**Background**

Machine builders and integrators buy bare linear axes from a catalogue and put them into gantries, transfer lines and robot tracks. They fit their own servo motor, cables, sensors and controller. Our catalogue lacks an axis for loads of about a tonne. We need a rack and pinion linear axis module, sold without motor, cables or sensors, at 200 a year.

**Goals**

- Carry 1,000 kg, centred on its mounting face, with its centre of gravity up to 300 mm above that face.
- Run at 2 m/s, accelerate at 2 m/s² and push with 3 kN.
- Travel at least 3.3 m.
- Return to a position within ±0.1 mm from either side.
- Run level within 0.1 mm over the travel, once set up.
- Guides that last 10,000 km at full load.
- End stops that catch the full load at a jog of 0.25 m/s with the motor still pushing. From higher speeds the buyer's controller does the braking.
- Greasing with the payload in place.

**Constraints**

- Motor: 130 mm frame servo, 110 mm pilot, four M8 on a 145 mm circle, 24 mm shaft up to 62 mm long; 3,000 rpm and 22 N m at most.
- Payload: four M10 screws, 82 mm apart across the axis and 118 mm along it.
- Supports: columns or levelling feet at 1,100 mm centres, each with six M8 screws in two rows 150 mm apart, at 70 mm pitch along the axis.
- Limit and slow-down cams: each on two M6 screws 30 mm apart, at the side.
- Cables: three, up to 12 mm thick, 1.5 kg/m in all, bent to no less than 65 mm radius.
- At most 5.3 m long and, with the motor fitted, 400 mm wide, everything included, as axes stand side by side.
- At most 400 kg without motor, for the buyer's crane.
- Dry indoor halls, 10 to 40 °C, light dust, no coolant.

**Design reasoning**

**1. One motor has to give both 2 m/s and 3 kN**

Payload, carriage and motor come to about 1,060 kg, so 2 m/s² takes 2.1 kN. The 3 kN leaves room for friction and the cable chain.

- Speed: at 3,000 rpm, 2 m/s needs at least 2,000 / 50 = 40 mm per motor turn.
- Thrust: with 97% efficiency, 3 kN from 22 N m allows at most 2π × 22 × 0.97 / 3,000 = 45 mm.

A helical pinion of module 2 with 30 teeth rolls 200 mm a turn. At 5:1 that is 40 mm per motor turn, and 3.35 kN at peak. With 4:1 the thrust is only 2.7 kN; with 7:1 the speed is 1.4 m/s.

**2. The gearbox stands upright**

Laid across the beam, a 146 mm gearbox and its motor would overrun the 400 mm width. Upright, both stay above the carriage. I buy a planetary unit complete with motor adapter:

- Torque: 3,000 × 0.0318 = 95 N m, against 290 N m.
- Speed: 3,000 rpm, against 4,000.
- Shaft: the tooth forces act 54.8 mm below the mounting face. With the helix's axial force they bend the shaft with 191 N m at 3 kN and 213 N m at 3.35 kN. The 6,700 N rating, taken at the middle of the 65 mm shaft, allows 218 N m. This is the tightest figure in the drive; the gearbox maker must confirm it.

The pinion is shrunk on and keyed, with a spacer between it and the shaft's shoulder.

**3. Rack and pinion set the rail spacing, and the rails set the beam**

The pinion works between the runner blocks. Rails at 140 mm centres leave 92 mm between blocks 48 mm wide. Rack and pinion take 87.7 mm, so rails 10 mm closer would not fit. Only 1.3 mm is left between pinion and left blocks, and setting the backlash may use 1 mm of it.

The rail seats reach 83.5 mm from the middle. A 200 mm tube with 14 mm corners is flat to 86 mm; a 180 mm tube with the same corners only to 76 mm. The beam is therefore 200 × 200 × 8 tube in S355. Between supports it sags 9,810 × 1,100³ / (48 × 210,000 × 36.5 × 10⁶) = 0.04 mm. A 12.5 mm wall would add about 117 kg and break the mass limit.

**4. Straight rails on a rolled tube**

A straightened tube may still be 2 mm out of plane. Milling seats into it would need a very long machine and could take a quarter of the wall. Instead, three bright steel strips are held in one plane by a jig while steel-filled epoxy sets beneath them. They are then ground from 3 to 2.6 mm on the beam, flat and parallel within 0.03 mm.

Two welded datum strips, ground in the same holding, locate the left rail and the rack's back. The right rail has none and is tightened as the carriage runs along it, so the two rails don't fight.

**5. Two carriage plates, joined for thrust**

One plate 747 mm long would have to bed on ten blocks at once. I use a 425 mm drive plate on six blocks and a 300 mm load plate on four, both 22 mm thick, in C45. A tie bar under the 22 mm gap joins them. Its cross keys carry the thrust; its screws only hold it up. Both plates have the M10 pattern, so a tall load can span them.

On the load plate alone, a block carries 9,810 / 4 = 2,450 N. Acceleration adds 2,000 × 322 / (2 × 203) = 1,590 N. With the 26.5 kN rating taken at 50 km, life is (26.5 / 4.04)³ × 50 = 14,000 km.

**6. Backlash is set by moving the gearbox**

The gearbox sits on a slide plate with slotted holes. An eccentric pushes it toward the rack, over a range of 1 mm either side of mid-position, then stays as its stop. Gearbox play of 5 arcmin is 0.046 mm at the pinion; the teeth add 0.08 mm. Together that is ±0.063 mm.

**7. Stopping a tonne at the ends**

Each polyurethane buffer has 14.7 mm to crush. I estimate 14 kN at the jog, to be tested. With the buffer 53 mm up and the bracket tipping about its rear edge, 29 mm behind the screws, the two M8 screws pull 14 × 53 / 29 = 26 kN. This calls for a ribbed bracket in cast, tempered 42CrMo4.

**8. Cables and grease beside the load**

A drag chain, 35 × 50 mm inside, lies in a tray on the left. Its runs are 209.6 mm apart, so it rolls at about 105 mm radius; its own limit is 100 mm. A chain with a 75 mm limit would let a 12 mm cable on the inner bars bend to 63.5 mm, just under the 65 mm allowed. The buyer lays the cables.

Inner blocks have elbow nipples, reached from the side through shallow ways under the plates. A felt pinion greases the rack from a nipple on the drive plate. Light dust allows open rails with block wipers.

**Making, at 200 a year**

- Beam: sawn, drilled and tapped tube, with welded S235 end caps.
- Seat and datum strips: sawn S235 flats, ground on the beam.
- Drive and load plates, tie bar: milled and blackened.
- Slide plate: laser-cut S355, with a milled 110 H7 bore.
- Eccentric and spacer: turned C45.
- Stop brackets: sand cast, with draft, and 2.5 mm of stock on the two machined faces.
- Tray and its brackets: laser-cut and bent sheet. Chain bracket: flat laser-cut sheet.
- Bought: rails and blocks, rack (four lengths of 1,000 mm, one of 500), pinion, gearbox, felt pinion, buffers, chain, nipples, fasteners.

**Assembly and service**

1. Weld caps and datum strips, bed the seat strips, drill, tap and grind.
2. Screw down the left rail against its datum, then the right rail loosely.
3. Set the rack joints with a toothed gauge, then ream and dowel each length.
4. Fit nipples to the blocks and slide them on from the rail ends.
5. Fit tie bar and felt pinion to the drive plate. Lay both plates on with their lips against the left blocks, screw them down and join them. Tighten the right rail along the travel.
6. On the bench, fit key, spacer and warmed pinion, then the slide plate. The foot screws lie under the motor flange and need a ball-end driver.
7. Lower the gearbox, set the backlash and lock the eccentric.
8. Fit stops, tray and chain; grease, and push the carriage through its travel.

For service the gearbox lifts out with its slide plate. An M4 screw draws each rack dowel.

**Check against the brief**

- 1,000 kg, 2 m/s, 2 m/s², 3 kN: met by calculation; 3.35 kN at peak.
- Travel: met, 3,731 mm between the buffers and 3,681 mm between the limit cams, against 3,300 mm.
- ±0.1 mm: ±0.063 mm calculated at steady temperature; to be tested. Each degree moves the far end 0.04 mm, so the buyer must be asked how 10 to 40 °C is corrected.
- Level within 0.1 mm: not shown. Grinding and sag take 0.03 + 0.04 = 0.07 mm, and the flex of the tube's walls is still to be worked out; to be tested on the buyer's supports.
- Guide life: not shown. The 14,000 km has no factor for shocks or uneven load; the 1.5 usual at 2 m/s makes it 14,000 / 1.5³ = 4,100 km. Life over a real duty cycle must be worked out, and longer blocks of the same width fitted if it stays below 10,000 km; to be tested. A tall or hard-worked load should span both plates.
- Jog stop: to be tested. The beam's top wall comes near local yield, so the manual asks for a check of the stop's seat after such a hit. Before release the wall's stress must be calculated, and a spreader plate added if it yields.
- Greasing with the payload on the load plate: met.
- Motor, payload, support and cam patterns: met as drawn, with 63 mm of room for the 62 mm motor shaft.
- Cables: met by calculation; 36 mm of cable fits in 50 mm, and the chain's centre line keeps a radius of 100 mm or more. At that limit a 12 mm cable lying against the inner bars keeps 100 - 17.5 + 6 = 88.5 mm, against the 65 mm allowed. To be tested with cables in, also because the upper run spans about 2 m freely at the far end of travel.
- Length: met, about 4.75 m with the chain loop at the near end, against 5.3 m. Width: met, 325 mm, which leaves 75 mm for the buyer's cams and switches at the side.
- Mass: met against 400 kg; 325 kg estimated at first, and a sum of the pieces gives about 345 kg.
- Dry hall with light dust: met with wipers; rack and rails have no cover.

A runaway at 2 m/s carries 2.1 kJ, which the buffers can't take, and a tonne could then leave the rails. Braking from such speeds is left to the buyer's controller, and the manual warns that the stops won't catch a runaway. This stays open: the buyer must be asked for a brake that works without the controller, or the ends need shock absorbers.

The slow-down cam leaves 675 mm before the limit cam, so the controller must brake at 4 / (2 × 0.675) = 3 m/s², close to the motor's peak. Braking at 2 m/s² takes 1,000 mm, so the cam's holes have yet to move to 1,025 mm before the buffer.

Trade-offs I accept:

- Only about 1 mm of wall is left between the pinion's opening and the nearest screw counterbore.
- The pinion can't be slid out of mesh, so pushing the carriage by hand turns the gearbox.

design.py (build123d, millimetres) builds the pieces and their assembly, and ends with product, the parts list, where each made piece names the folder of its shop programs. Its other words: bodies: what moves as one, the first standing still; joins: how the copies of a body hold; joints: a tree, each at 0 in the pose drawn; after: joints that move first; stops: copies that meet at the end of a range; loops: pins that close a linkage; couples: gears, screws, belts and cables; order: each copy with the way it comes from, and how far; show: about six seconds of the product at work; stands: false if it is held, hung or bolted down; mounted: what a wall, door or bench holds; limp: a chain's hinge; carries: the load of its use; yearly: how many are made in a year; spec: the ratings, loads, sizes and flows of such a product; lead: screwed in along its way; drives: what moves each axis; tools: tool points with their payload; unit: two parts of one bought reducer or screw; tolerances: datums, sizes and fits that matter, by piece. Part 1 of 2:

FILE: design.py
"""Heavy rack and pinion linear axis: 1 t, 2 m/s, sold without motor, cables or sensors."""
import math

from build123d import *


CLOSE = 0.02  # play of a pilot, H7/g6
PRESS = 0.01  # an m6 dowel over its hole, which is reamed H7
SHRINK_FIT = 0.03  # off the pinion's bore, P6 on the gearbox's j6 shaft
PITCHES = {4: 0.7, 5: 0.8, 6: 1, 8: 1.25, 10: 1.5, 12: 1.75}  # metric coarse
TAP_DRILL = {4: 3.3, 5: 4.2, 6: 5, 8: 6.8, 10: 8.5, 12: 10.2}
CLEAR = {4: 4.5, 5: 5.5, 6: 6.6, 8: 9}
SINK_D = {5: 10, 6: 11, 8: 15}  # counterbores
DRILL_POINT = 140
EDGE_BREAK = 0.5  # on cut edges that a hand meets

# Beam: square steel tube with welded caps
BEAM, BEAM_R, BEAM_L = 200, 14, 4650
BEAM_WALL = 8  # hot-finished tube, straightened until its top lies within 2 of a plane
CAP_T = 5
CAP_EDGE = 2
BEAM_EDGE = 0.3  # the sawn ends are deburred, and the caps' welds fill the break
SOLE_PITCH, SOLES, SOLE_HOLE_X, SOLE_HOLE_Y = 1100, 5, 75, (-70, 0, 70)  # six M8 underneath for each column or levelling foot
CAM_IN, CAM_HOLES, CAM_Z = (25, 700), 30, 170  # M6 in the right wall for the buyer's limit and slow-down cams, so far before each buffer

# Seats. With the beam bolted down on the slideway grinder, a magnetic jig holds three bright strips in one plane while steel-filled epoxy sets under them.
# The bed, 0 to 2 thick, takes up the tube's bow, twist and crown, and every screw clamps it.
# Seats and datum edges are then ground in that one holding: flat and parallel within 0.03.
STRIP_W, STRIP_FLAT, STRIP_Y, STRIP_STOCK, STRIP_HOLE = 25, 3, 10, 0.4, 9  # strips, as the beam is too long for the mill to sink its seats
DATUM_FLAT, DATUM_H = 10, 6  # stitch welded in the same jig, on the right of the master rail and of the rack
STRIP_L, STRIP_T, DATUM_W = BEAM_L - 2 * STRIP_Y, STRIP_FLAT - STRIP_STOCK, DATUM_FLAT - STRIP_STOCK
SEAT_Z = BEAM + STRIP_T

# Profile rails and runner blocks, size 25; the left rail is the master
RAIL_X, RAIL_L, RAIL_PITCH, RAIL_END = 70, 4500, 60, 30
RAIL_W, RAIL_H, RAIL_WAIST, RAIL_HOLE, RAIL_SINK = 23, 22, 16.6, 7, 9
RAIL_Y = (BEAM_L - RAIL_L) / 2
RAIL_HOLES = [RAIL_END + k * RAIL_PITCH for k in range(RAIL_L // RAIL_PITCH)]
BLOCK_H, BLOCK_GAP, BLOCK_W, BLOCK_L, BLOCK_STEEL = 36, 5.5, 48, 84, 58
BLOCK_SCREWS, BLOCK_THREAD, NIPPLE_Z, NIPPLE_THREAD = 35, 8, 30, 8

# Helical rack and pinion with ground flanks, module 2, 200 mm a turn
PRESSURE_ANGLE, BACKLASH = 20, 0.04  # off each tooth's thickness
MODULE, HELIX, PINION_TEETH = 2, 19.5283, 30
LEAN = math.tan(math.radians(HELIX))
RACK_PITCH = math.pi * MODULE / math.cos(math.radians(HELIX))
PINION_R = PINION_TEETH * RACK_PITCH / (2 * math.pi)
RACK, RACK_BACK_X, RACK_EDGE = 24, 43, 2
RACK_LINE_X = RACK_BACK_X - RACK + MODULE
RACK_L, RACKS, SHORT_RACK_L = 1000, 4, 500  # standard lengths; the short one lies at the far end
RACK_HOLE_IN, RACK_HOLE_END, RACK_HOLE_PITCH, RACK_SINK, RACK_DOWEL_END = 8, 62.5, 125, 7, 31.7
RACK_SHORT = 0.35  # off each end, so that a toothed gauge can set the joint in pitch
DOWEL_D, DOWEL_L, DOWEL_THREAD, DOWEL_PILOT = 6, 30, 6, 5.7  # one dowel fixes each length along the beam; the datum strip lines it up
DOWEL_SEAT, DOWEL_TIP = 7, 0.6  # reamed so deep into the beam's wall; the dowel's tapered tip stops in the pilot hole below
PINION_Z, PINION_FACE, PINION_H, PINION_HUB = BEAM + 5, 26, 42, 50
SET_SCREW, SET_SCREW_Z = (6, 6, 3), 34  # thread, length, key; it stands in the hub, over the shaft's key
KEY_B, KEY_H, KEY_L, KEY_SEAT, KEY_WAY = 10, 8, 32, 5, 3.3  # DIN 6885
FELT_TEETH, FELT_FACE, FELT_Z, FELT_PLAY = 18, 25, BEAM + 6, 0.2  # felt pinion that greases the rack
AXLE_D, AXLE_HEAD, AXLE_HEX, AXLE_THREAD, AXLE_BORE = 12, (20, 2), 17, 10, 3  # its hollow axle
FELT_R = FELT_TEETH * RACK_PITCH / (2 * math.pi)

# Carriage plates; holes are measured from each plate's near edge
PLATE_W, PLATE_T, PLATE_EDGE, PLATE_SINK, PLATE_GAP = 220, 22, 1, 9, 22
LIP_X, LIP_H = -RAIL_X - BLOCK_W / 2, 3  # datum edge under the left side, for the master rail's blocks
PLATE_R, LIP_RUN_OUT = 1.5, 4  # upright corners; the break of the lower edges ends so far before the lip
GUN_WAY, GUN_WAY_DEEP = 20, 2.5  # from each inner nipple to the plate's edge, for a grease coupler of 15
PLATE_Z = SEAT_Z + BLOCK_H
DECK_Z = PLATE_Z + PLATE_T
DRIVE_Y, DRIVE_L, DRIVE_BLOCKS = 86, 425, (48.5, 219, 383)
LOAD_Y, LOAD_L, LOAD_BLOCKS = DRIVE_Y + DRIVE_L + PLATE_GAP, 300, (48.5, 251.5)
TOOL_HOLES, DRIVE_TOOL_Y, TOOL_MOUTH = (82, 118), 356, 11  # four M10 in each plate for the payload
EDGE_HOLE_X, EDGE_HOLE_Y, EDGE_THREAD = 100, (24, 98), 12  # M6 for the chain bracket, on either side
PINION_WAY = 71
PILOT_ROOM, PILOT_ROOM_H = 113, 3  # the gearbox's pilot stands through the slide plate, and shifts with it
TONGUE_X, TONGUE_L, TONGUE_T, TONGUE_R, TONGUE_HOLES = (1, 35), 20, 6, 8.5, (10, 26)  # each plate's tongue, low in the gap, takes two screws from above
TIE_W, TIE_T, TIE_L, TIE_KEY_IN, TIE_KEY_FLOAT = 70, 10, 80, 15, 2  # bar under the gap; a cross key in each plate carries the thrust

# Slide plate, which sets the backlash
SLIDE_W, SLIDE_L, SLIDE_T, SLIDE_BORE_X = 170, 120, 10, -6
SLIDE_SCREW_X, SLIDE_SCREW_Y, SLIDE_SLOT, SLIDE_EDGE = (-80, 70), 44, 4, 0.5
GEARBOX_X, GEARBOX_Y, GEARBOX_Z = RACK_LINE_X - PINION_R, 147, DECK_Z + SLIDE_T
RACK_Y = GEARBOX_Y - (SEAT_Z + RACK / 2 - PINION_Z) * LEAN - 20 * RACK_PITCH  # a gap of the rack faces a tooth of the pinion
FELT_X, FELT_Y = RACK_LINE_X - FELT_R, GEARBOX_Y - (FELT_Z - PINION_Z) * LEAN + 13 * RACK_PITCH
ECCENTRIC_D, ECCENTRIC_THROW, ECCENTRIC_HEX, ECCENTRIC_H, ECCENTRIC_BORE = 18, 1, 13, 15, 6.2  # pushes the plate toward the rack, and stays as its stop
ECCENTRIC_X = GEARBOX_X - SLIDE_BORE_X - SLIDE_W / 2 - ECCENTRIC_D / 2

# Planetary servo gearbox, bought complete with its motor adapter. Bolt circle, pilot, shaft and key are the standard output of sizes 115 and 120.
RATIO = 5
FOOT, FOOT_T, FOOT_CORNER, FOOT_CIRCLE = 120, 17, 152, 130
PILOT, PILOT_H = 110, 12  # g6
SHAFT_D, SHAFT_L, SHAFT_FILLET, SHAFT_TAP, SHAFT_THREAD = 32, 65, 1, 12, 24  # j6, from the mounting face, with a centre thread
SHAFT_KEY_L, KEY_END = 40, 5
JOURNAL, SHOULDER_H = 40, 14  # the shaft's shoulder, so far from the mounting face
UNIT_GAP = 0.2  # round the shafts inside the housing
NECK, OUT_H, SQUARE_EDGE = 114, 35, 0.8
RING_D, RING_TOP_D, RING_H, RING_FLARE = 115, 122, 41, (21, 29)
INPUT_D, INPUT_H = 123, 32
FLANGE, FLANGE_H, FLANGE_CORNER, FLANGE_BEVEL = 130, 38, 168, (156, 6)
MOTOR_PILOT, MOTOR_PILOT_H, MOTOR_CIRCLE, MOTOR_THREAD, MOTOR_SHAFT = 110, 8, 145, 16, 24  # face of a 130 frame servo motor
MOTOR_SHAFT_ROOM = 63  # from the motor face, for shafts to 62 long
RECESS, RECESS_H, WELL, FLANGE_CIRCLE, FLANGE_SCREW_L, SCALLOP = 109, 19, 84, 97, 30, 18
POCKET, POCKET_R, POCKET_H = ((14, 62), (46, 62), (40, 43)), 2, 8  # eight round the corner holes
PLUG_D, PLUG_HEAD, PLUG_L, PLUG_Z = 12, 16, 6, 10
HUB_D, HUB_H, SLIT, COLLAR_D, COLLAR_SCREW_Y, COLLAR_SEAT_X, COLLAR_SCREW_L = 28, 16, 1.5, 56, 19, -8, 25

# Heights on the gearbox, from its mounting face
RING_Z, INPUT_Z = OUT_H, OUT_H + RING_H
FLANGE_Z = INPUT_Z + INPUT_H
GEARS_Z = RING_Z + RING_H / 2
HUB_Z = FLANGE_Z + PLUG_Z
KEY_Z = KEY_END + SHAFT_KEY_L / 2 - SHAFT_L

# Spacer between the shaft's shoulder and the pinion
SPACER_D, SPACER_H = 48, GEARBOX_Z - SHOULDER_H - PINION_Z - PINION_H
SPACER_WAY_B, SPACER_WAY_R = 12, 20  # its keyway passes over the shaft's key

# End stops: a bracket of cast, tempered steel with a polyurethane buffer. They take the full load at a jog of 0.25 m/s with the motor pushing (14 kN).
# From higher speeds the drive brakes at the slow-down cam.
STOP_X, STOP_W, STOP_H, STOP_T, STOP_R, STOP_FOOT_L, STOP_FOOT_T, DRAFT = -14, 50, 77, 12, 14, 53, 10.5, 1.5
STOP_BOSS, STOP_BOSS_H, STOP_RIB, STOP_RIB_KNEE, STOP_RIB_TOE, STOP_FILLET, STOP_RIB_FILLET = 18, 8, 8, 30, 50, 3, 2
STOP_HOLE_X, STOP_HOLE_Y, STOP_SEAT, STOP_STOCK = 16, 24, 8.5, 2.5
BUFFER_D, BUFFER_L, BUFFER_Z = 45, 20, 53
BUFFER_WEB = 2  # a button head on the buffer's steel washer leaves it 14.7 to crush
STOP_Y = DRIVE_Y - BUFFER_L
STROKE = BEAM_L - DRIVE_Y - LOAD_Y - LOAD_L

# Drag chain 35 x 50, radius 100, with its tray and brackets
CHAIN_X, CHAIN_END_Y, LINKS, LINK_PITCH, LINK_BEND = -162, 115, 74, 66, 38.5
LINK_H, LINK_W, LINK_IN_H, LINK_IN_W, LINK_PLAY, LINK_HUB, EAR_PROUD = 54, 76, 35, 50, 0.3, 44, 0.6
BAR_L, BAR_FLARE, BAR_SEAM, NOTCH, NOTCH_PITCH, CLIP_SLOT = 33, 2.5, 0.6, (6, 16, 3), 30, (3, 14, 3)
CAP_D, CAP_H, CHAIN_PIN_D, CHAIN_PIN_SLOT = 23, 2, 14, (2, 3)
END_L, END_HOLE_X, END_HOLE_Y, END_POCKET, END_FLANGE, END_ACCESS = 86, 33, (51, 75), (10, 38), 6, 7.5
LOOP_BENDS = {67: 1, 68: 25.5, 69: 36.7, 70: 36.7, 71: 36.7, 72: 35}  # degrees at these pivots, counted from the fixed end
ARM_X, ARM_Y, ARM_T, ARM_R = (-204, -92), (100, 210), 3, 2  # chain bracket
ARM_NOTCH = (82, 45)  # lets the first link dip
ARM_BAY = (18, 26)  # round the eccentric
TRAY_W, TRAY_H, TRAY_T, TRAY_L, TRAY_Y, TRAY_Z, TRAYS = 106, 20, 2.5, 1500, 105, 51.5, 3
TRAY_GAP, TRAY_HOLE_X, TRAY_HOLE_Y = 2, 30, (250, 1250)  # countersunk, as the chain lies on them
BRACKET_W, BRACKET_T, BRACKET_L, BRACKET_H, BRACKET_HOLES, BRACKET_HOLE_Z = 50, 5, 111, 37, 26, 25
BRACKET_MOUTH = 6  # countersink on the tray screws' threads, so that their heads bear on the tray alone
LOWER_RUN_Z, UPPER_RUN_Z = TRAY_Z + TRAY_T + LINK_H / 2, DECK_Z + ARM_T + LINK_H / 2

# Standard screws: head diameter, head height, key
CAP_HEADS = {4: (7, 4, 3), 6: (10, 6, 5), 8: (13, 8, 6)}
PLAIN_WASHER = (8.4, 16, 1.6)
BUTTON_HEAD = (10.5, 3.3, 4)  # M6
SUNK_HEADS = {4: (8.96, 2.5)}  # head diameter, key

FLOOR = (Align.CENTER, Align.CENTER, Align.MIN)
CEILING = (Align.CENTER, Align.CENTER, Align.MAX)
SIDES = (-1, 1)


# Patterns

def on_circle(diameter, count, start=0):
    return [(diameter / 2 * math.cos(a), diameter / 2 * math.sin(a)) for a in (math.radians(start + 360 * k / count) for k in range(count))]


def block_holes(rows):
    return [(side * RAIL_X + i * BLOCK_SCREWS / 2, y + j * BLOCK_SCREWS / 2) for y in rows for side in SIDES for i in SIDES for j in SIDES]


def gun_ways(rows, way):
    """Where the ways to the inner blocks' nipples open in a plate's edges."""
    return [(side * PLATE_W / 2, y - way * NIPPLE_Y) for y in rows[::way][1:] for side in SIDES]


def tool_holes(y):
    return [(i * TOOL_HOLES[0] / 2, y + j * TOOL_HOLES[1] / 2) for i in SIDES for j in SIDES]


def rack_holes(length):
    return [(-RACK_HOLE_IN, RACK_HOLE_END + k * RACK_HOLE_PITCH) for k in range(length // RACK_HOLE_PITCH)]


def rack_dowel_holes(length):
    return [(-RACK_HOLE_IN, y) for y in (RACK_DOWEL_END, length - RACK_DOWEL_END)]


def at_gap(length, way, points):
    """Points given from the middle of a plate's edge at the gap, which lies at its far (1) or near (-1) end."""
    return [(way * x, length * (way > 0) + way * y) for x, y in points]


RACK_RUN = [(RACK_Y + k * RACK_L, RACK_L if k < RACKS else SHORT_RACK_L) for k in range(RACKS + 1)]
RAIL_SCREWS = [(side * RAIL_X, RAIL_Y + y) for side in SIDES for y in RAIL_HOLES]
RACK_SCREWS = [(RACK_BACK_X + x, start + y) for start, length in RACK_RUN for x, y in rack_holes(length)]
RACK_DOWELS = [(RACK_BACK_X + x, start + y) for start, length in RACK_RUN for x, y in rack_dowel_holes(length)[:1]]
STOP_SCREWS = [(STOP_X + side * STOP_HOLE_X, y) for y in (STOP_Y - STOP_HOLE_Y, BEAM_L - STOP_Y + STOP_HOLE_Y) for side in SIDES]
SOLES_Y = [BEAM_L / 2 + (k - (SOLES - 1) / 2) * SOLE_PITCH for k in range(SOLES)]
SOLE_HOLES = [(side * SOLE_HOLE_X, middle + y) for middle in SOLES_Y for y in SOLE_HOLE_Y for side in SIDES]
CAM_SCREWS = [(GEARBOX_Y + travel + side * CAM_HOLES / 2, CAM_Z) for before in CAM_IN for travel in (before, STROKE - before) for side in SIDES]
TRAY_RUN = [TRAY_Y + k * (TRAY_L + TRAY_GAP) for k in range(TRAYS)]
BRACKETS_Y = [start + y for start in TRAY_RUN for y in TRAY_HOLE_Y]
BRACKET_SCREWS = [(y + side * BRACKET_HOLES / 2, TRAY_Z - BRACKET_HOLE_Z) for y in BRACKETS_Y for side in SIDES]
DATUMS_X = [RAIL_W / 2 - RAIL_X, RACK_BACK_X]  # the second rail has none: it follows the carriage
RAIL_STRIP_HOLES = [(-RAIL_W / 2, RAIL_Y + y - BEAM_L / 2) for y in RAIL_HOLES]
RACK_STRIP_HOLES, RACK_STRIP_DOWELS = ([(-RACK_HOLE_IN, y - BEAM_L / 2) for _, y in places] for places in (RACK_SCREWS, RACK_DOWELS))
BLOCKS_Y = [DRIVE_Y + y for y in DRIVE_BLOCKS] + [LOAD_Y + y for y in LOAD_BLOCKS]
SLIDE_SCREWS = [(x, GEARBOX_Y - DRIVE_Y + side * SLIDE_SCREW_Y) for x in SLIDE_SCREW_X for side in SIDES]
SLIDE_SLOTS = [(i * (SLIDE_SCREW_X[1] - SLIDE_SCREW_X[0]) / 2, j * SLIDE_SCREW_Y) for i in SIDES for j in SIDES]
EDGE_HOLES = [(side * EDGE_HOLE_X, y) for side in SIDES for y in EDGE_HOLE_Y]
TONGUE = [(TONGUE_X[1], 0), (TONGUE_X[1], TONGUE_L), (TONGUE_X[0], TONGUE_L), (TONGUE_X[0], 0)]
TONGUE_SCREWS = [(x, PLATE_GAP / 2) for x in TONGUE_HOLES]
TIE_SCREWS = [(-side * x, 0) for side in SIDES for x in TONGUE_HOLES]
TIE_KEYS = [(0, side * (PLATE_GAP / 2 + TIE_KEY_IN)) for side in SIDES]
FOOT_SCREWS = on_circle(FOOT_CIRCLE, 4, 45)
MOTOR_HOLES, FLANGE_SCREWS = on_circle(MOTOR_CIRCLE, 4, 45), on_circle(FLANGE_CIRCLE, 4)
FLANGE_HOLES = on_circle(FLANGE_CIRCLE, 8)  # four are spare, to set the motor at 45 degrees
END_HOLES = [(side * END_HOLE_X, y) for side in SIDES for y in END_HOLE_Y]


# The drag chain's lie

def drawn_headings():
    """Each link's heading as drawn: 0 in the tray, 180 in the upper run. The last link makes up the height."""
    headings = [sum(bend for pivot, bend in LOOP_BENDS.items() if pivot <= k) for k in range(LINKS - 1)]
    rest = (UPPER_RUN_Z - LOWER_RUN_Z) / LINK_PITCH - sum(math.sin(math.radians(a)) for a in headings)
    return headings + [180 - math.degrees(math.asin(rest))]


def pivots(headings, y=0):
    points = [(y, LOWER_RUN_Z)]
    for a in map(math.radians, headings):
        points.append((points[-1][0] - LINK_PITCH * math.cos(a), points[-1][1] + LINK_PITCH * math.sin(a)))
    return points


def bends(headings):
    return [b - a for a, b in zip([0] + headings, headings)]


HEADINGS = drawn_headings()
ANCHOR_Y = CHAIN_END_Y - pivots(HEADINGS)[-1][0]
PIVOTS = pivots(HEADINGS, ANCHOR_Y)
TRAY_HOLES = [(side * TRAY_HOLE_X, y) for y in TRAY_HOLE_Y for side in SIDES]
ANCHOR_HOLES = [(x, ANCHOR_Y + y - TRAY_RUN[-1]) for x, y in END_HOLES]
ARM_W, ARM_L = ARM_X[1] - ARM_X[0], ARM_Y[1] - ARM_Y[0]
ARM_BAY_CORNERS = [(ARM_W - deep * ARM_BAY[0], GEARBOX_Y - ARM_Y[0] + side * ARM_BAY[1] / 2) for deep, side in ((0, -1), (1, -1), (1, 1), (0, 1))]
ARM_OUTLINE = [(ARM_NOTCH[0], 0), (ARM_W, 0), *ARM_BAY_CORNERS, (ARM_W, ARM_L), (0, ARM_L), (0, ARM_NOTCH[1]), ARM_NOTCH]
ARM_END_HOLES = [(CHAIN_X + x - ARM_X[0], CHAIN_END_Y + y - ARM_Y[0]) for x, y in END_HOLES]
ARM_PLATE_HOLES = [(-EDGE_HOLE_X - ARM_X[0], DRIVE_Y + y - ARM_Y[0]) for y in EDGE_HOLE_Y]


def rolled_headings(travel):
    """The links' headings once the chain has rolled: straight runs, and a half circle between them."""
    radius = (UPPER_RUN_Z - LOWER_RUN_Z) / 2

    def track(s):
        turn = min(max(s / radius, 0), math.pi)
        return max(-s, s - math.pi * radius, 0) - radius * math.sin(turn), -radius * math.cos(turn)

    loop_y = travel / 2
    for _ in range(10):
        s = loop_y - ANCHOR_Y
        points = [track(s)]
        for _ in range(LINKS):
            s += LINK_PITCH
            for _ in range(5):
                s += LINK_PITCH - math.dist(track(s), points[-1])
            points.append(track(s))
        loop_y += (CHAIN_END_Y + travel - loop_y - points[-1][0]) / 2
    return [math.degrees(math.atan2(abs(b[1] - a[1]), a[0] - b[0])) for a, b in zip(points, points[1:])]


# Sketches and cutters that several pieces share

def broken(points):
    """A turned outline of (diameter, z) or (diameter, z, chamfer), running from face to face, with its chamfers cut."""
    out = []
    for k, (d, z, *edge) in enumerate(points):
        if not edge:
            out.append((d, z))
            continue
        for other in (k - 1, k + 1):
            if 0 <= other < len(points):
                dr, dz = (points[other][0] - d) / 2, points[other][1] - z
                out.append((d + 2 * edge[0] * dr / math.hypot(dr, dz), z + edge[0] * dz / math.hypot(dr, dz)))
    return out


def skin(points, inward=-1):
    """The same, with the chamfers at both ends led out onto the end faces."""
    return broken([(points[0][0] + 10 * inward, points[0][1]), *points, (points[-1][0] + 10 * inward, points[-1][1])])[1:-1]


def half_section(outside, inside=None):
    """Half the section of a turned piece; both outlines run upward."""
    outer = skin(outside)
    inner = skin(inside, 1) if inside else [(0, outer[0][1]), (0, outer[-1][1])]
    corners = outer + inner[::-1]
    return Plane.XZ * Face(Wire.make_polygon([(d / 2, z) for d, z in corners]))


def tapped(d, depth):
    """A blind tapped hole down from z = 0, drilled three pitches deeper than its thread."""
    core, deep = TAP_DRILL[d], depth + 3 * PITCHES[d]
    point = core / 2 / math.tan(math.radians(DRILL_POINT / 2))
    section = Wire.make_polygon([(0, 0), (d / 2, 0), (d / 2, -depth), (core / 2, -depth), (core / 2, -deep), (0, -deep - point)])
    return Solid.revolve(Plane.XZ * Face(section), 360, Axis.Z)


def flanks(module, teeth, helix=0, tip=1, root=1.25, thin=0):
    """One involute flank as (radius, angle from the tooth's middle), from root to tip."""
    stretch = 1 / math.cos(math.radians(helix))
    pitch, pressure = module * stretch * teeth / 2, math.atan(math.tan(math.radians(PRESSURE_ANGLE)) * stretch)
    base, inv = pitch * math.cos(pressure), lambda a: math.tan(a) - a
    low, high = pitch - root * module, pitch + tip * module
    half = math.pi / (2 * teeth) - thin / (2 * pitch) + inv(pressure)
    start = max(low, base)
    radii = [start + (high - start) * (k / 5) ** 1.5 for k in range(6)]
    return [(low, half)] * (low < base) + [(r, half - inv(math.acos(min(base / r, 1)))) for r in radii]


def gear_outline(teeth, flank):
    """A gear's face, with a tooth on +x."""
    polar = lambda r, a: Vector(r * math.cos(a), r * math.sin(a))
    (root_r, root_a), tip_r, step, edges = flank[0], flank[-1][0], 2 * math.pi / teeth, []
    under = len(flank) - 6  # a radial piece below the base circle
    for k in range(teeth):
        up, down = ([polar(r, k * step + side * a) for r, a in flank] for side in SIDES)
        for points in (up, down):
            edges += [Edge.make_line(*points[:2])] * under + [Edge.make_spline(points[under:])]
        edges.append(Edge.make_three_point_arc(up[-1], polar(tip_r, k * step), down[-1]))
        edges.append(Edge.make_three_point_arc(down[0], polar(root_r, (k + 0.5) * step), polar(root_r, (k + 1) * step - root_a)))
    face = Face(Wire(edges))
    return face if face.normal_at().Z > 0 else -face


# Beam

def make_beam():
    with BuildPart() as beam:
        with BuildSketch(Plane.XZ.offset(-CAP_T)):
            with Locations((0, BEAM / 2)):
                RectangleRounded(BEAM, BEAM, BEAM_R)
                RectangleRounded(BEAM - 2 * BEAM_WALL, BEAM - 2 * BEAM_WALL, BEAM_R - BEAM_WALL, mode=Mode.SUBTRACT)
        extrude(amount=2 * CAP_T - BEAM_L)
        chamfer([edge for end in beam.faces().filter_by(Axis.Y) for edge in end.outer_wire().edges()], BEAM_EDGE)
        with Locations(Plane.XY.offset(BEAM)):
            for places, d in ((RAIL_SCREWS + RACK_SCREWS, 6), (STOP_SCREWS, 8)):
                with Locations(*places):
                    Hole(d / 2, BEAM_WALL + 1)
            with Locations(*RACK_DOWELS):
                CounterBoreHole(DOWEL_PILOT / 2, DOWEL_D / 2, DOWEL_SEAT, BEAM_WALL + 1)
        with Locations(Plane.YZ.offset(-BEAM / 2 + BEAM_WALL)):
            with Locations(*BRACKET_SCREWS):
                Hole(6 / 2, BEAM_WALL + 1)
        with Locations(Plane.YZ.offset(BEAM / 2)):
            with Locations(*CAM_SCREWS):
                CounterSinkHole(6 / 2, 6 / 2 + EDGE_BREAK, BEAM_WALL + 1, 90)
        with Locations(*[Location((x, y, 0), (180, 0, 0)) for x, y in SOLE_HOLES]):
            CounterSinkHole(8 / 2, 8 / 2 + EDGE_BREAK, BEAM_WALL + 1, 90)
    return beam.part


def make_end_cap():
    with BuildPart() as cap:
        with BuildSketch():
            RectangleRounded(BEAM, BEAM, BEAM_R)
        extrude(amount=CAP_T)
        fillet(cap.edges().group_by(Axis.Z)[-1], CAP_EDGE)
    return cap.part


def seat_strip(*patterns):
    """The origin is the middle of the edge that lies against a datum strip."""
    with BuildPart() as strip:
        Box(STRIP_W, STRIP_L, STRIP_T, align=(Align.MAX, Align.CENTER, Align.MIN))
        for places, d in patterns:
            with Locations(*places):
                Hole(d / 2, STRIP_FLAT)
    return strip.part


def make_rail_seat_strip():
    return seat_strip((RAIL_STRIP_HOLES, STRIP_HOLE))


def make_rack_seat_strip():
    return seat_strip((RACK_STRIP_HOLES, STRIP_HOLE), (RACK_STRIP_DOWELS, DOWEL_D))


def make_datum_strip():
    with BuildPart() as strip:
        Box(DATUM_W, RAIL_L, DATUM_H, align=(Align.MIN, Align.CENTER, Align.MIN))
    return strip.part


# Guides

def rail_section(play=0):
    w, waist, h = RAIL_W / 2 + play, RAIL_WAIST / 2 + play, RAIL_H
    right = [(w, -play), (w, h * 0.45), (waist, h * 0.58), (waist, h * 0.68), (w, h * 0.8), (w, h * 0.95 + play), (w - h * 0.05, h + play)]
    return Plane.XZ * Face(Wire.make_polygon(right + [(-x, z) for x, z in right[::-1]]))


def make_rail():
    with BuildPart() as rail:
        extrude(rail_section(), amount=RAIL_L, dir=(0, 1, 0))
        with Locations(*[(0, y, RAIL_H) for y in RAIL_HOLES]):
            CounterBoreHole(RAIL_HOLE / 2, SINK_D[6] / 2, RAIL_SINK, RAIL_H + 1)
    return rail.part


def make_runner_block():  # one solid, without its balls
    with BuildPart() as block:
        with Locations((0, 0, BLOCK_GAP)):
            Box(BLOCK_W, BLOCK_STEEL, BLOCK_H - BLOCK_GAP, align=FLOOR)
        chamfer(block.edges().filter_by(Axis.Y).group_by(Axis.Z)[-1], 0.8)
        with Locations((0, 0, BLOCK_GAP)):  # ball returns and wipers, a little smaller than the steel body
            Box(BLOCK_W - 1, BLOCK_L, BLOCK_H - BLOCK_GAP - 1, align=FLOOR)
        extrude(rail_section(0.1), amount=BLOCK_L, dir=(0, 1, 0), both=True, mode=Mode.SUBTRACT)
        with Locations((0, 0, BLOCK_H)):
            with GridLocations(BLOCK_SCREWS, BLOCK_SCREWS, 2, 2):
                Hole(6 / 2, BLOCK_THREAD)
        with Locations(Plane.XZ.offset(BLOCK_L / 2)):
            with Locations((0, NIPPLE_Z)):
                Hole(6 / 2, NIPPLE_THREAD)
    return block.part


NIPPLE_D, NIPPLE_DEEP, NIPPLE_HEAD = 6, 5.5, 6.5  # DIN 71412, M6
STRAIGHT_NIPPLE = (7, 3, 0, 3, 0)  # hexagon across flats, its height, the head's lean, where its axis leaves the thread's, and from there to its foot
ANGLED_NIPPLE = (9, 8, 45, 4.5, 5)  # on the four end blocks
ELBOW_NIPPLE = (9, 12.5, 90, 8, 4.5)  # on the inner blocks, greased from the side
NIPPLE_Y = BLOCK_L / 2 + ELBOW_NIPPLE[3]  # from the middle of the block


def make_grease_nipple(flats, body, lean, z, foot):
    along = Vector(0, 0, 1).rotate(Axis.Y, lean)
    across = (along.Z, 0, -along.X)
    with BuildPart() as nipple:
        Cylinder(NIPPLE_D / 2, NIPPLE_DEEP, align=CEILING)
        chamfer(nipple.edges().group_by(Axis.Z)[0], 0.6)
        with BuildSketch():
            RegularPolygon(flats / 2, 6, major_radius=False, rotation=30)  # a flat faces +x
        extrude(amount=body)
        with BuildSketch(Plane(origin=(0, 0, z), x_dir=across, z_dir=(0, -1, 0))):  # half the head
            head = [(3, 0), (2.45, 1.4), (2.45, 2.8), (NIPPLE_HEAD / 2, 3.8), (NIPPLE_HEAD / 2, 4.9), (1.6, 7.5), (0, 7.5)]
            Polygon((0, 0), *[(3, 0)] * bool(foot), *[(r, foot + h) for r, h in head], align=None)
        revolve(axis=Axis((0, 0, z), along))
        with Locations(Plane(origin=(0, 0, z), x_dir=across, z_dir=along).offset(foot + 7.5)):
            Cylinder(1, 1, mode=Mode.SUBTRACT)
            with Locations((0, 0, -0.9)):
                Sphere(0.9)  # the ball that closes it
        with Locations((0, 0, -NIPPLE_DEEP)):
            Cylinder(1.25, NIPPLE_DEEP + z, align=FLOOR, mode=Mode.SUBTRACT)
    return nipple.part


# Rack and pinion

def make_rack(length):
    """The back lies on x = 0 and the teeth point to -x. Both ends are cut along a tooth gap."""
    slope = math.tan(math.radians(PRESSURE_ANGLE)) / math.cos(math.radians(HELIX))
    top, root = (RACK_PITCH - 2 * BACKLASH) / 4 - MODULE * slope, (RACK_PITCH - 2 * BACKLASH) / 4 + 1.25 * MODULE * slope
    root_x, middles = 2.25 * MODULE - RACK, [(k + 0.5) * RACK_PITCH for k in range(round(length / RACK_PITCH))]
    teeth = [p for y in middles for p in ((root_x, y - root), (-RACK, y - top), (-RACK, y + top), (root_x, y + root))]
    with BuildPart() as bar:
        with BuildSketch(Plane.XY.shift_origin((0, RACK / 2 * LEAN, 0))):
            Polygon(*[(0, RACK_SHORT), (root_x, RACK_SHORT), *teeth, (root_x, length - RACK_SHORT), (0, length - RACK_SHORT)][::-1], align=None)
        extrude(amount=RACK * math.hypot(1, LEAN), dir=(0, -LEAN, 1))
        chamfer(bar.edges().group_by(Axis.X)[-1].sort_by(Axis.Z)[-1], RACK_EDGE)
        with Locations(*[(x, y, RACK) for x, y in rack_holes(length)]):
            CounterBoreHole(RAIL_HOLE / 2, SINK_D[6] / 2, RACK_SINK, RACK + 1)
        for (x, y), d in zip(rack_dowel_holes(length), (DOWEL_D, DOWEL_PILOT)):  # sold with two pilot holes; the near one is reamed with the beam once the rack is set
            with Locations((x, y, RACK)):
                Hole(d / 2, RACK + 1)
    return bar.part


PINION_OUTSIDE = [(2 * (PINION_R + MODULE), 0), (2 * (PINION_R + MODULE), PINION_FACE), (PINION_HUB, PINION_FACE), (PINION_HUB, PINION_H, 1)]
PINION_INSIDE = [(SHAFT_D - SHRINK_FIT, 0, 0.5), (SHAFT_D - SHRINK_FIT, PINION_H, 0.8)]


def make_pinion():
    teeth = gear_outline(PINION_TEETH, flanks(MODULE, PINION_TEETH, HELIX, thin=BACKLASH))
    with BuildPart() as pinion:
        add(Solid.extrude_linear_with_rotation(teeth, (0, 0, 0), (0, 0, PINION_FACE), -math.degrees(PINION_FACE * LEAN / PINION_R)))  # left-handed
        with Locations((0, 0, PINION_FACE)):
            Cylinder(PINION_HUB / 2, PINION_H - PINION_FACE, align=FLOOR)
        chamfer(pinion.edges().sort_by(Axis.Z)[-1], PINION_OUTSIDE[-1][2])
        revolve(Plane.XZ * Face(Wire.make_polygon([(0, 0), *[(d / 2, z) for d, z in skin(PINION_INSIDE, 1)], (0, PINION_H)])), mode=Mode.SUBTRACT)
        Box(SHAFT_D / 2 + KEY_WAY, KEY_B, PINION_H, align=(Align.MIN, Align.CENTER, Align.MIN), mode=Mode.SUBTRACT)
        with BuildSketch(Plane.YZ):
            with Locations((0, SET_SCREW_Z)):
                Circle(SET_SCREW[0] / 2)
        extrude(amount=PINION_HUB / 2, mode=Mode.SUBTRACT)
    return pinion.part


def make_felt_pinion():
    teeth = gear_outline(FELT_TEETH, flanks(MODULE, FELT_TEETH, HELIX, thin=BACKLASH))
    with BuildPart() as felt:
        add(Solid.extrude_linear_with_rotation(teeth, (0, 0, 0), (0, 0, FELT_FACE), -math.degrees(FELT_FACE * LEAN / FELT_R)))
        Hole(AXLE_D / 2, FELT_FACE + 1)
    return felt.part


def make_felt_axle():
    """It hangs from z = 0, the drive plate's underside."""
    low = FELT_Z - PLATE_Z
    with BuildPart() as axle:
        head_z, journal = low - FELT_PLAY, AXLE_D - FELT_PLAY / 2
        revolve(half_section([(AXLE_HEAD[0], head_z - AXLE_HEAD[1], 0.5), (AXLE_HEAD[0], head_z), (journal, head_z), (journal, 0), (8, 0), (8, AXLE_THREAD, 0.8)]))
        with BuildSketch():
            RegularPolygon(AXLE_HEX / 2, 6, major_radius=False)
        extrude(amount=low + FELT_FACE + FELT_PLAY)
        with Locations((0, 0, low + FELT_FACE / 2)):  # the grease runs down the middle and out into the felt
            Cylinder(AXLE_BORE / 3, AXLE_D, rotation=(90, 0, 0), mode=Mode.SUBTRACT)
        with Locations((0, 0, AXLE_THREAD)):
            Hole(AXLE_BORE / 2, AXLE_THREAD - low - FELT_FACE / 2 + AXLE_BORE)
    return axle.part


SPACER_OUTSIDE = [(SPACER_D, 0, 0.5), (SPACER_D, SPACER_H, 0.5)]
SPACER_INSIDE = [(SHAFT_D + 0.2, 0, SHAFT_FILLET), (SHAFT_D + 0.2, SPACER_H, SHAFT_FILLET)]


def make_pinion_spacer():
    with BuildPart() as spacer:
        revolve(half_section(SPACER_OUTSIDE, SPACER_INSIDE))
        Box(SPACER_WAY_R, SPACER_WAY_B, SPACER_H, align=(Align.MIN, Align.CENTER, Align.MIN), mode=Mode.SUBTRACT)
    return spacer.part


# Carriage

def carriage_plate(length, rows, tool_y, way):
    with BuildPart() as plate:
        Box(PLATE_W, length, PLATE_T, align=(Align.CENTER, Align.MIN, Align.MIN))
        fillet(plate.edges().filter_by(Axis.Z), PLATE_R)
        chamfer(plate.edges().group_by(Axis.Z)[-1], PLATE_EDGE)
        with BuildSketch() as tongue:
            Polygon(*at_gap(length, way, [(-RAIL_X, -TONGUE_L), (RAIL_X, -TONGUE_L), (RAIL_X, 0), *TONGUE, (-RAIL_X, 0)]), align=None)
            fillet(tongue.vertices().filter_by(lambda v: abs(v.X) < RAIL_X - 1), TONGUE_R)
        extrude(amount=TONGUE_T)
        chamfer(plate.edges().group_by(Axis.Z)[0], EDGE_BREAK)
        for x, depth in ((LIP_X + LIP_RUN_OUT, 0), (LIP_X, LIP_H)):  # the land beside the lip, and the lip
            with BuildSketch(Plane.XY.offset(EDGE_BREAK)):
                RectangleRounded(PLATE_W, length, PLATE_R, align=(Align.CENTER, Align.MIN))
                with Locations((x, 0)):
                    Rectangle(PLATE_W, length, align=(Align.MAX, Align.MIN), mode=Mode.INTERSECT)
            extrude(amount=-EDGE_BREAK - depth)
        with BuildSketch(Plane.XY.offset(GUN_WAY_DEEP)):
            with Locations(*gun_ways(rows, way)):
                SlotCenterToCenter(PLATE_W - 2 * RAIL_X, GUN_WAY)
        extrude(amount=-GUN_WAY_DEEP - LIP_H, mode=Mode.SUBTRACT)
        chamfer(plate.edges().group_by(Axis.Z)[0], EDGE_BREAK)
        with Locations(Plane.XY.offset(PLATE_T)):
            with Locations(*block_holes(rows)):
                CounterBoreHole(CLEAR[6] / 2, SINK_D[6] / 2, PLATE_SINK)
                CounterSinkHole(SINK_D[6] / 2, SINK_D[6] / 2 + EDGE_BREAK, PLATE_SINK, 90)
            with Locations(*tool_holes(tool_y)):
                CounterSinkHole(10 / 2, TOOL_MOUTH / 2, counter_sink_angle=90)
        with Locations(*at_gap(length, way, TONGUE_SCREWS)):
            Hole(CLEAR[8] / 2)
        with BuildSketch():
            with Locations(*at_gap(length, way, [(0, -TIE_KEY_IN)])):
                SlotOverall(KEY_L + 2 * TIE_KEY_FLOAT, KEY_B)
        extrude(amount=KEY_WAY, mode=Mode.SUBTRACT)
    return plate.part


def make_drive_plate():
    blank = carriage_plate(DRIVE_L, DRIVE_BLOCKS, DRIVE_TOOL_Y, 1)
    with BuildPart() as plate:
        add(blank)
        with Locations(Plane.XY.offset(PLATE_T)):
            with Locations((GEARBOX_X, GEARBOX_Y - DRIVE_Y)):
                CounterBoreHole(PINION_WAY / 2, PILOT_ROOM / 2, PILOT_ROOM_H)
            with Locations(*SLIDE_SCREWS):
                Hole(8 / 2)
            with Locations(*EDGE_HOLES, (ECCENTRIC_X, GEARBOX_Y - DRIVE_Y)):
                add(tapped(6, EDGE_THREAD), mode=Mode.SUBTRACT)
            with Locations(*EDGE_HOLES):
                CounterSinkHole(6 / 2, 6 / 2 + EDGE_BREAK, EDGE_THREAD, 90)
            with Locations((FELT_X, FELT_Y - DRIVE_Y)):  # a nipple above feeds the felt pinion's axle below
                Hole(NIPPLE_D / 2)
        with Locations(Location((FELT_X, FELT_Y - DRIVE_Y, 0), (180, 0, 0))):
            add(tapped(8, AXLE_THREAD + 2), mode=Mode.SUBTRACT)
    return plate.part


def make_load_plate():
    return carriage_plate(LOAD_L, LOAD_BLOCKS, LOAD_L / 2, -1)


def make_tie_bar():
    with BuildPart() as bar:
        Box(TIE_W, TIE_L, TIE_T)
        with Locations(*TIE_SCREWS):
            Hole(8 / 2)
        with BuildSketch(Plane.XY.offset(TIE_T / 2)):
            with Locations(*TIE_KEYS):
                SlotOverall(KEY_L, KEY_B)
        extrude(amount=-KEY_SEAT, mode=Mode.SUBTRACT)
    return bar.part


def make_eccentric():
    with BuildPart() as eccentric:
        Cylinder(ECCENTRIC_D / 2, SLIDE_T, align=FLOOR)
        chamfer(eccentric.edges().sort_by(Axis.Z)[0], SLIDE_EDGE)
        with BuildSketch(Plane.XY.offset(SLIDE_T)):
            with Locations((0, ECCENTRIC_THROW)):
                RegularPolygon(ECCENTRIC_HEX / 2, 6, major_radius=False)
        extrude(amount=ECCENTRIC_H - SLIDE_T)
        with Locations((0, ECCENTRIC_THROW)):
            Hole(ECCENTRIC_BORE / 2)
    return eccentric.part


def make_slide_plate():
    with BuildPart() as plate:
        Box(SLIDE_W, SLIDE_L, SLIDE_T, align=FLOOR)
        with Locations((SLIDE_BORE_X, 0, SLIDE_T)):
            Hole(PILOT / 2)  # H7
        chamfer(plate.edges().group_by(Axis.Z)[-1], SLIDE_EDGE)
        with Locations(*[(SLIDE_BORE_X + x, y, SLIDE_T) for x, y in FOOT_SCREWS]):
            Hole(8 / 2)
        with BuildSketch():
            with Locations(*SLIDE_SLOTS):
                SlotCenterToCenter(SLIDE_SLOT, CLEAR[8])
        extrude(amount=SLIDE_T, mode=Mode.SUBTRACT)
    return plate.part


# Gearbox: the parts of the bought unit that show, without its gears, bearings and seals

def edge_breakers(square, z):
    """Four prisms that chamfer the top edges of a square flange."""
    with BuildPart() as prisms:
        with Locations((0, 0, z)):
            with PolarLocations(square / 2, 4):
                Box(SQUARE_EDGE * math.sqrt(2), 0.9 * square, SQUARE_EDGE * math.sqrt(2), rotation=(0, 45, 0))
    return prisms.part


def make_gearbox_foot():
    chamfers = edge_breakers(FOOT, FOOT_T)
    with BuildPart() as foot:
        revolve(half_section([(PILOT - CLOSE, -PILOT_H, 0.5), (PILOT - CLOSE, 0), (FOOT_CORNER, 0, 0.5), (FOOT_CORNER, FOOT_T, 0.5), (NECK, FOOT_T), (NECK, OUT_H, 0.3)]))
        Box(FOOT, FOOT, 4 * OUT_H, mode=Mode.INTERSECT)
        add(chamfers, mode=Mode.SUBTRACT)
        Hole((JOURNAL + UNIT_GAP) / 2)
        with Locations(*[(x, y, FOOT_T) for x, y in FOOT_SCREWS]):
            Hole(CLEAR[8] / 2, FOOT_T + 1)
    return foot.part


def make_gearbox_case():
    with BuildPart() as case:
        revolve(half_section([(RING_D, 0, 0.5), (RING_D, RING_FLARE[0]), (RING_TOP_D, RING_FLARE[1]), (RING_TOP_D, RING_H, 0.5)]))
        Hole((JOURNAL + UNIT_GAP) / 2)
    return case.part


ADAPTER_OUTSIDE = [(INPUT_D, -INPUT_H, 0.5), (INPUT_D, 0), (FLANGE_BEVEL[0], 0), (FLANGE_CORNER, FLANGE_BEVEL[1]), (FLANGE_CORNER, FLANGE_H, 0.5)]
ADAPTER_INSIDE = [(JOURNAL + UNIT_GAP, -INPUT_H), (JOURNAL + UNIT_GAP, 0), (WELL, 0), (WELL, FLANGE_H - RECESS_H, 0.3), (RECESS, FLANGE_H - RECESS_H),
                  (RECESS, FLANGE_H - MOTOR_PILOT_H), (MOTOR_PILOT + CLOSE, FLANGE_H - MOTOR_PILOT_H), (MOTOR_PILOT + CLOSE, FLANGE_H, 0.5)]
POCKETS = [POCKET, [(y, x) for x, y in POCKET][::-1]]  # the pair at one corner


def make_gearbox_motor_adapter():
    """The square flange stands on z = 0."""
    chamfers = edge_breakers(FLANGE, FLANGE_H)
    with BuildPart() as adapter:
        revolve(half_section(ADAPTER_OUTSIDE, ADAPTER_INSIDE))
        Box(FLANGE, FLANGE, 4 * FLANGE_H, mode=Mode.INTERSECT)
        add(chamfers, mode=Mode.SUBTRACT)
        with BuildSketch(Plane.XY.offset(FLANGE_H)) as pockets:
            with PolarLocations(0, 4):
                for corners in POCKETS:
                    Polygon(*corners[::-1], align=None)
            fillet(pockets.vertices(), POCKET_R)
        extrude(amount=-POCKET_H, mode=Mode.SUBTRACT)
        with Locations(*[(x, y, FLANGE_H) for x, y in MOTOR_HOLES]):
            add(tapped(8, MOTOR_THREAD), mode=Mode.SUBTRACT)
        with Locations(Plane.XY.offset(FLANGE_H - RECESS_H)):
            with Locations(*FLANGE_HOLES):
                Hole(CLEAR[6] / 2, FLANGE_H - RECESS_H)
            with Locations(*FLANGE_SCREWS):
                add(tapped(6, FLANGE_SCREW_L + 2), mode=Mode.SUBTRACT)
        with Locations(*[(x, y, FLANGE_H) for x, y in FLANGE_SCREWS]):  # scallops in the wall, round the screws' heads
            Hole(SCALLOP / 2, RECESS_H)
        with BuildSketch(Plane.YZ):  # the key reaches the collar's screw through here
            with Locations((COLLAR_SCREW_Y, PLUG_Z)):
                Circle(PLUG_D / 2)
        extrude(amount=-FLANGE, mode=Mode.SUBTRACT)
    return adapter.part


def make_access_plug():
    with BuildPart() as plug:
        revolve(half_section([(PLUG_D, -PLUG_L, 0.8), (PLUG_D, 0), (PLUG_HEAD, 0), (PLUG_HEAD, 1.2, 0.6)]))
    return plug.part


def make_gearbox_output_shaft():
    """The mounting face lies on z = 0."""
    with BuildPart() as shaft:
        revolve(half_section([(SHAFT_D, -SHAFT_L, 1), (SHAFT_D, -SHOULDER_H), (JOURNAL, -SHOULDER_H, 0.5), (JOURNAL, GEARS_Z - UNIT_GAP)]))
        fillet(shaft.edges().filter_by(GeomType.CIRCLE).filter_by_position(Axis.Z, -SHOULDER_H - 0.1, -SHOULDER_H + 0.1).sort_by(SortBy.RADIUS)[0], SHAFT_FILLET)
        with BuildSketch(Plane.YZ.offset(SHAFT_D / 2 - KEY_SEAT)):
            with Locations((0, KEY_Z)):
                SlotOverall(SHAFT_KEY_L, KEY_B, rotation=90)
        extrude(amount=KEY_SEAT, mode=Mode.SUBTRACT)
        with Locations(Location((0, 0, -SHAFT_L), (180, 0, 0))):
            add(tapped(SHAFT_TAP, SHAFT_THREAD), mode=Mode.SUBTRACT)
    return shaft.part


def make_gearbox_input_hub():  # one solid with its clamp collar and screw
    """The collar's screw lies on z = 0."""
    clamp_screw, top = make_cap_screw(6, COLLAR_SCREW_L), HUB_H / 2
    with BuildPart() as hub:
        revolve(half_section([(JOURNAL, GEARS_Z - HUB_Z), (JOURNAL, -top), (COLLAR_D, -top, 0.5), (COLLAR_D, top, 0.5)]))
        with Locations((0, 0, top)):  # takes the motor's shaft
            CounterSinkHole((MOTOR_SHAFT + CLOSE) / 2, MOTOR_SHAFT / 2 + 0.5, MOTOR_SHAFT_ROOM - (FLANGE_H - PLUG_Z - top), 90)
        with Locations((0, -HUB_D / 2)):
            Box(SLIT, COLLAR_D, HUB_H, align=(Align.CENTER, Align.MIN, Align.CENTER), mode=Mode.SUBTRACT)
        Box(HUB_D, SLIT, HUB_H, mode=Mode.SUBTRACT)
        with Locations(Location((COLLAR_SEAT_X, COLLAR_SCREW_Y, 0), (0, -90, 0))):
            Cylinder(SINK_D[6] / 2, COLLAR_D, align=FLOOR, mode=Mode.SUBTRACT)
            add(clamp_screw)
    return hub.part


def make_key(length):
    with BuildPart() as key:
        with BuildSketch():
            SlotOverall(length, KEY_B)
        extrude(amount=KEY_H)
        chamfer(key.edges().group_by(Axis.Z)[0] + key.edges().group_by(Axis.Z)[-1], 0.3)
    return key.part

# End stops

def stop_casting(stock):
    """The bracket as cast, parted at x = 0, with stock on its sole and on the buffer's face."""
    back = -STOP_T
    crest = back - STOP_BOSS_H + 2
    with BuildPart() as web:  # the rib, with a rounded crest
        with BuildSketch(Plane.YZ):
            Polygon((0, 0), (0, BUFFER_Z), (crest, BUFFER_Z), (crest, STOP_RIB_KNEE), (-STOP_RIB_TOE, STOP_FOOT_T - 1), (-STOP_RIB_TOE, 0), align=None)
        extrude(amount=STOP_RIB / 2, both=True, taper=DRAFT)
        fillet(web.edges().filter_by(lambda e: abs((e @ 0.5).X) > STOP_RIB / 2 - 0.1 and (e @ 0.5).Y < back and (e @ 0.5).Z > STOP_FOOT_T), STOP_RIB_FILLET)
    with BuildPart() as casting:
        with BuildSketch(Plane.YZ) as side:
            Polygon((stock, -stock), (stock, STOP_H), (back, STOP_H), (back, STOP_FOOT_T), (-STOP_FOOT_L, STOP_FOOT_T), (-STOP_FOOT_L, -stock), align=None)
            fillet(side.vertices().sort_by_distance((back, STOP_FOOT_T, 0))[0], STOP_FILLET)
        extrude(amount=STOP_W / 2, both=True, taper=DRAFT)
        for way in SIDES:  # rounded top corners
            with BuildSketch(Plane.XZ):
                with Locations((way * (STOP_W - STOP_R) / 2, STOP_H - STOP_R / 2)):
                    Rectangle(STOP_R, STOP_R)
                with Locations((way * (STOP_W / 2 - STOP_R), STOP_H - STOP_R)):
                    Circle(STOP_R, mode=Mode.SUBTRACT)
            extrude(amount=STOP_FOOT_L, both=True, mode=Mode.SUBTRACT)
        add(web.part)
        with BuildSketch(Plane.XY.offset(BUFFER_Z)):
            Polygon((0, 0), (0, back - STOP_BOSS_H), (STOP_BOSS / 2 - 1, back - STOP_BOSS_H + 0.3), (STOP_BOSS / 2, back - STOP_BOSS_H + 1.3), (STOP_BOSS / 2, 0), align=None)
        revolve(axis=Axis((0, 0, BUFFER_Z), (0, 1, 0)))
        rib = casting.edges().filter_by(lambda e: abs(abs((e @ 0.5).X) - STOP_RIB / 2) < 0.1)
        fillet(rib.filter_by(lambda e: (e @ 0.5).Y > back - STOP_FILLET or (e @ 0.5).Z < STOP_FOOT_T), STOP_RIB_FILLET)
    return casting.part


def make_stop_bracket():
    casting = stop_casting(STOP_STOCK)
    with BuildPart() as bracket:
        add(casting)
        Box(2 * STOP_W, 2 * STOP_FOOT_L, 2 * STOP_H, align=(Align.CENTER, Align.MAX, Align.MIN), mode=Mode.INTERSECT)
        with Locations(*[(side * STOP_HOLE_X, -STOP_HOLE_Y, STOP_SEAT) for side in SIDES]):
            Hole(CLEAR[8] / 2, STOP_FOOT_T)
            Cylinder(SINK_D[8] / 2, STOP_FOOT_T, align=FLOOR, mode=Mode.SUBTRACT)
        with Locations(Plane.XZ):
            with Locations((0, BUFFER_Z)):
                Hole(6 / 2)
    return bracket.part


def make_buffer():  # one solid with the steel washer under the screw's head
    with BuildPart() as buffer:
        Cylinder(BUFFER_D / 2, BUFFER_L, align=FLOOR)
        fillet(buffer.edges().sort_by(Axis.Z)[-1], 4)
        with Locations((0, 0, BUFFER_L)):
            CounterBoreHole(CLEAR[6] / 2, SINK_D[6] / 2, BUFFER_L - BUFFER_WEB)
    return buffer.part


# Drag chain. A link pivots on its outer ears at the origin, and carries the next on its inner ears at -y; it bends toward +z.

def chain_frame(start, end, outer=None, inner=None):
    """Two side plates from y = start down to end, with outer and inner ears at the given pivots."""
    h, split, far = LINK_H / 2, (LINK_W + LINK_IN_W) / 4, LINK_H
    lean = math.tan(math.radians(LINK_BEND / 2))
    outer_half, inner_half = Plane.YZ.offset(split - LINK_PLAY / 2), Plane.YZ.offset(split + LINK_PLAY / 2)

    def beyond(pivot, way):  # what lies past the two stop faces at a pivot
        corners = [(pivot - way * 0.05, -far), (pivot - way * 0.05, 0), (pivot - way * far * lean, far), (pivot + way * far, far), (pivot + way * far, -far)]
        return corners[::-way]

    with BuildPart() as frame:
        with BuildSketch(Plane.YZ.offset(LINK_IN_W / 2)):
            with Locations(((start + end) / 2, 0)):
                Rectangle(start - end, LINK_H)
            with Locations(*[(y, 0) for y in (outer, inner) if y is not None]):
                Circle(h)
        extrude(amount=(LINK_W - LINK_IN_W) / 2 - EAR_PROUD)
        if outer is not None:
            with BuildSketch(Plane.YZ.offset(split)):
                with Locations((outer, 0)):
                    Circle(h)
            extrude(amount=LINK_W / 2 - split)
            with BuildSketch(inner_half):
                Polygon(*beyond(outer, 1), align=None)
                with Locations((outer, 0)):
                    Circle(LINK_HUB / 2 + LINK_PLAY)
            extrude(amount=-LINK_H / 4, mode=Mode.SUBTRACT)
            with Locations(Plane.YZ.offset(LINK_W / 2)):
                with Locations((outer, 0)):
                    CounterBoreHole(CHAIN_PIN_D / 2, CAP_D / 2, CAP_H - LINK_PLAY, LINK_H / 4)
        if inner is not None:
            with BuildSketch(outer_half):
                horn = h * lean + 1
                Polygon((inner - far, -far), (inner + 10, -far), (inner + 10, 0), (inner + horn + 8, h - 6.4), (inner + horn, h), (inner + horn, far), (inner - far, far), align=None)
                with Locations((inner, 0)):
                    Circle(h + LINK_PLAY)
            extrude(amount=LINK_H / 4, mode=Mode.SUBTRACT)
            with BuildSketch(Plane.YZ):
                Polygon(*beyond(inner, -1), align=None)
                with Locations((inner, 0)):
                    Circle(LINK_HUB / 2, mode=Mode.SUBTRACT)
                    Circle(CHAIN_PIN_D / 2 + 0.05)
            extrude(amount=LINK_W, mode=Mode.SUBTRACT)
        middle = outer - LINK_PITCH / 2 if outer is not None else inner + LINK_PITCH / 2
        for way in SIDES:  # crossbars, with the notches by which they are prised off
            with BuildSketch(Plane.XY.offset(way * LINK_IN_H / 2)):
                edge = [(0, BAR_L / 2), (LINK_IN_W / 2 - 2 * BAR_FLARE, BAR_L / 2), (LINK_IN_W / 2, BAR_L / 2 + BAR_FLARE)]
                Polygon(*[(x, middle - y) for x, y in edge], *[(x, middle + y) for x, y in edge[::-1]], align=None)
            extrude(amount=way * (LINK_H - LINK_IN_H) / 2)
            with Locations((LINK_IN_W / 2, middle, way * h)):  # the seam where it clips to the side plate
                Box(BAR_SEAM, BAR_L + 2 * BAR_FLARE, 2 * BAR_SEAM, align=(Align.MAX, Align.CENTER, Align.CENTER), mode=Mode.SUBTRACT)
            with Locations((NOTCH_PITCH / 2, middle, way * (h - NOTCH[2] / 2))):
                Box(*NOTCH, mode=Mode.SUBTRACT)
            with Locations((LINK_IN_W / 2 + CLIP_SLOT[0], middle, way * (h - CLIP_SLOT[2] / 2))):
                Box(*CLIP_SLOT, mode=Mode.SUBTRACT)
        mirror(about=Plane.YZ)
    return frame.part


def make_chain_link():
    return chain_frame(0, -LINK_PITCH, outer=0, inner=-LINK_PITCH)


def chain_end(frame, way):
    """An end piece that runs from its pivot along way, and is screwed down through the flange on the side -way."""
    with BuildPart() as end:
        add(frame)
        with Locations(*[(side * (LINK_W - END_POCKET[0]) / 2, way * sum(END_HOLE_Y) / 2) for side in SIDES]):
            Box(*END_POCKET, LINK_H - 2 * END_FLANGE, mode=Mode.SUBTRACT)
        for d, side in ((CLEAR[4], -way), (END_ACCESS, way)):
            with Locations(*[(x, way * y, side * (LINK_H - END_FLANGE) / 2) for x, y in END_HOLES]):
                Cylinder(d / 2, END_FLANGE, mode=Mode.SUBTRACT)
    return end.part


def make_chain_fixed_end():
    return chain_end(chain_frame(END_L, 0, inner=0), 1)


def make_chain_moving_end():
    return chain_end(chain_frame(0, -END_L, outer=0), -1)


def make_chain_pin():
    tip = CAP_H - LINK_PLAY - (LINK_W - LINK_IN_W) / 2
    with BuildPart() as pin:
        revolve(half_section([(CHAIN_PIN_D, tip, 0.5), (CHAIN_PIN_D, 0), (CAP_D, 0), (CAP_D, CAP_H)]))
        with Locations((0, 0, tip)):
            Box(CAP_D, *CHAIN_PIN_SLOT, align=FLOOR, mode=Mode.SUBTRACT)
    return pin.part


def make_chain_tray():
    with BuildPart() as tray:
        with BuildSketch(Plane.XZ):
            with Locations((0, TRAY_H)):
                RectangleRounded(TRAY_W, 2 * TRAY_H, 2 * TRAY_T)
                RectangleRounded(TRAY_W - 2 * TRAY_T, 2 * (TRAY_H - TRAY_T), TRAY_T, mode=Mode.SUBTRACT)
            Rectangle(TRAY_W, TRAY_H, align=(Align.CENTER, Align.MIN), mode=Mode.INTERSECT)
        extrude(amount=-TRAY_L)
        chamfer((tray.faces().filter_by(Axis.Y) + tray.faces().group_by(Axis.Z)[-1]).edges(), EDGE_BREAK)
        with Locations(Plane.XY.offset(TRAY_T)):
            with Locations(*TRAY_HOLES):
                CounterSinkHole(CLEAR[4] / 2, SUNK_HEADS[4][0] / 2, 2 * TRAY_T, 90)
            with Locations(*ANCHOR_HOLES):
                Hole(CLEAR[4] / 2, 2 * TRAY_T)
    return tray.part


def make_tray_bracket():
    """The origin is the corner between the beam's side and the tray's underside."""
    with BuildPart() as bracket:
        with BuildSketch(Plane.XZ) as side:
            Polygon((0, 0), (-BRACKET_L, 0), (-BRACKET_L, -BRACKET_T), (-BRACKET_T, -BRACKET_T), (-BRACKET_T, -BRACKET_H), (0, -BRACKET_H), align=None)
            fillet(side.vertices().sort_by_distance((-BRACKET_T, -BRACKET_T, 0))[0], BRACKET_T)
            fillet(side.vertices().sort_by_distance((0, 0, 0))[0], 2 * BRACKET_T)
        extrude(amount=BRACKET_W / 2, both=True)
        with Locations(*[(CHAIN_X + BEAM / 2 + way * TRAY_HOLE_X, 0) for way in SIDES]):
            CounterSinkHole(4 / 2, BRACKET_MOUTH / 2, 2 * BRACKET_T, 90)
        with Locations(Plane.YZ):
            with Locations(*[(way * BRACKET_HOLES / 2, -BRACKET_HOLE_Z) for way in SIDES]):
                Hole(CLEAR[6] / 2, 2 * BRACKET_T)
    return bracket.part


def make_chain_bracket():
    with BuildPart() as bracket:
        with BuildSketch() as flat:
            Polygon(*ARM_OUTLINE, align=None)
            fillet(flat.vertices(), ARM_R)
            for places, d in ((ARM_END_HOLES, CLEAR[4]), (ARM_PLATE_HOLES, CLEAR[6])):
                with Locations(*places):
                    Circle(d / 2, mode=Mode.SUBTRACT)
        extrude(amount=ARM_T)
    return bracket.part


# Standard fasteners

def screw(outline, key, top, deep):
    with BuildPart() as body:
        revolve(half_section(outline))
        with BuildSketch(Plane.XY.offset(top)):
            RegularPolygon(key / 2, 6, major_radius=False)
        extrude(amount=-deep, mode=Mode.SUBTRACT)
    return body.part


def make_cap_screw(d, length):
    head, high, key = CAP_HEADS[d]
    return screw([(d, -length, 0.1 * d), (d, 0), (head, 0), (head, high, 0.1 * d)], key, high, 0.55 * high)
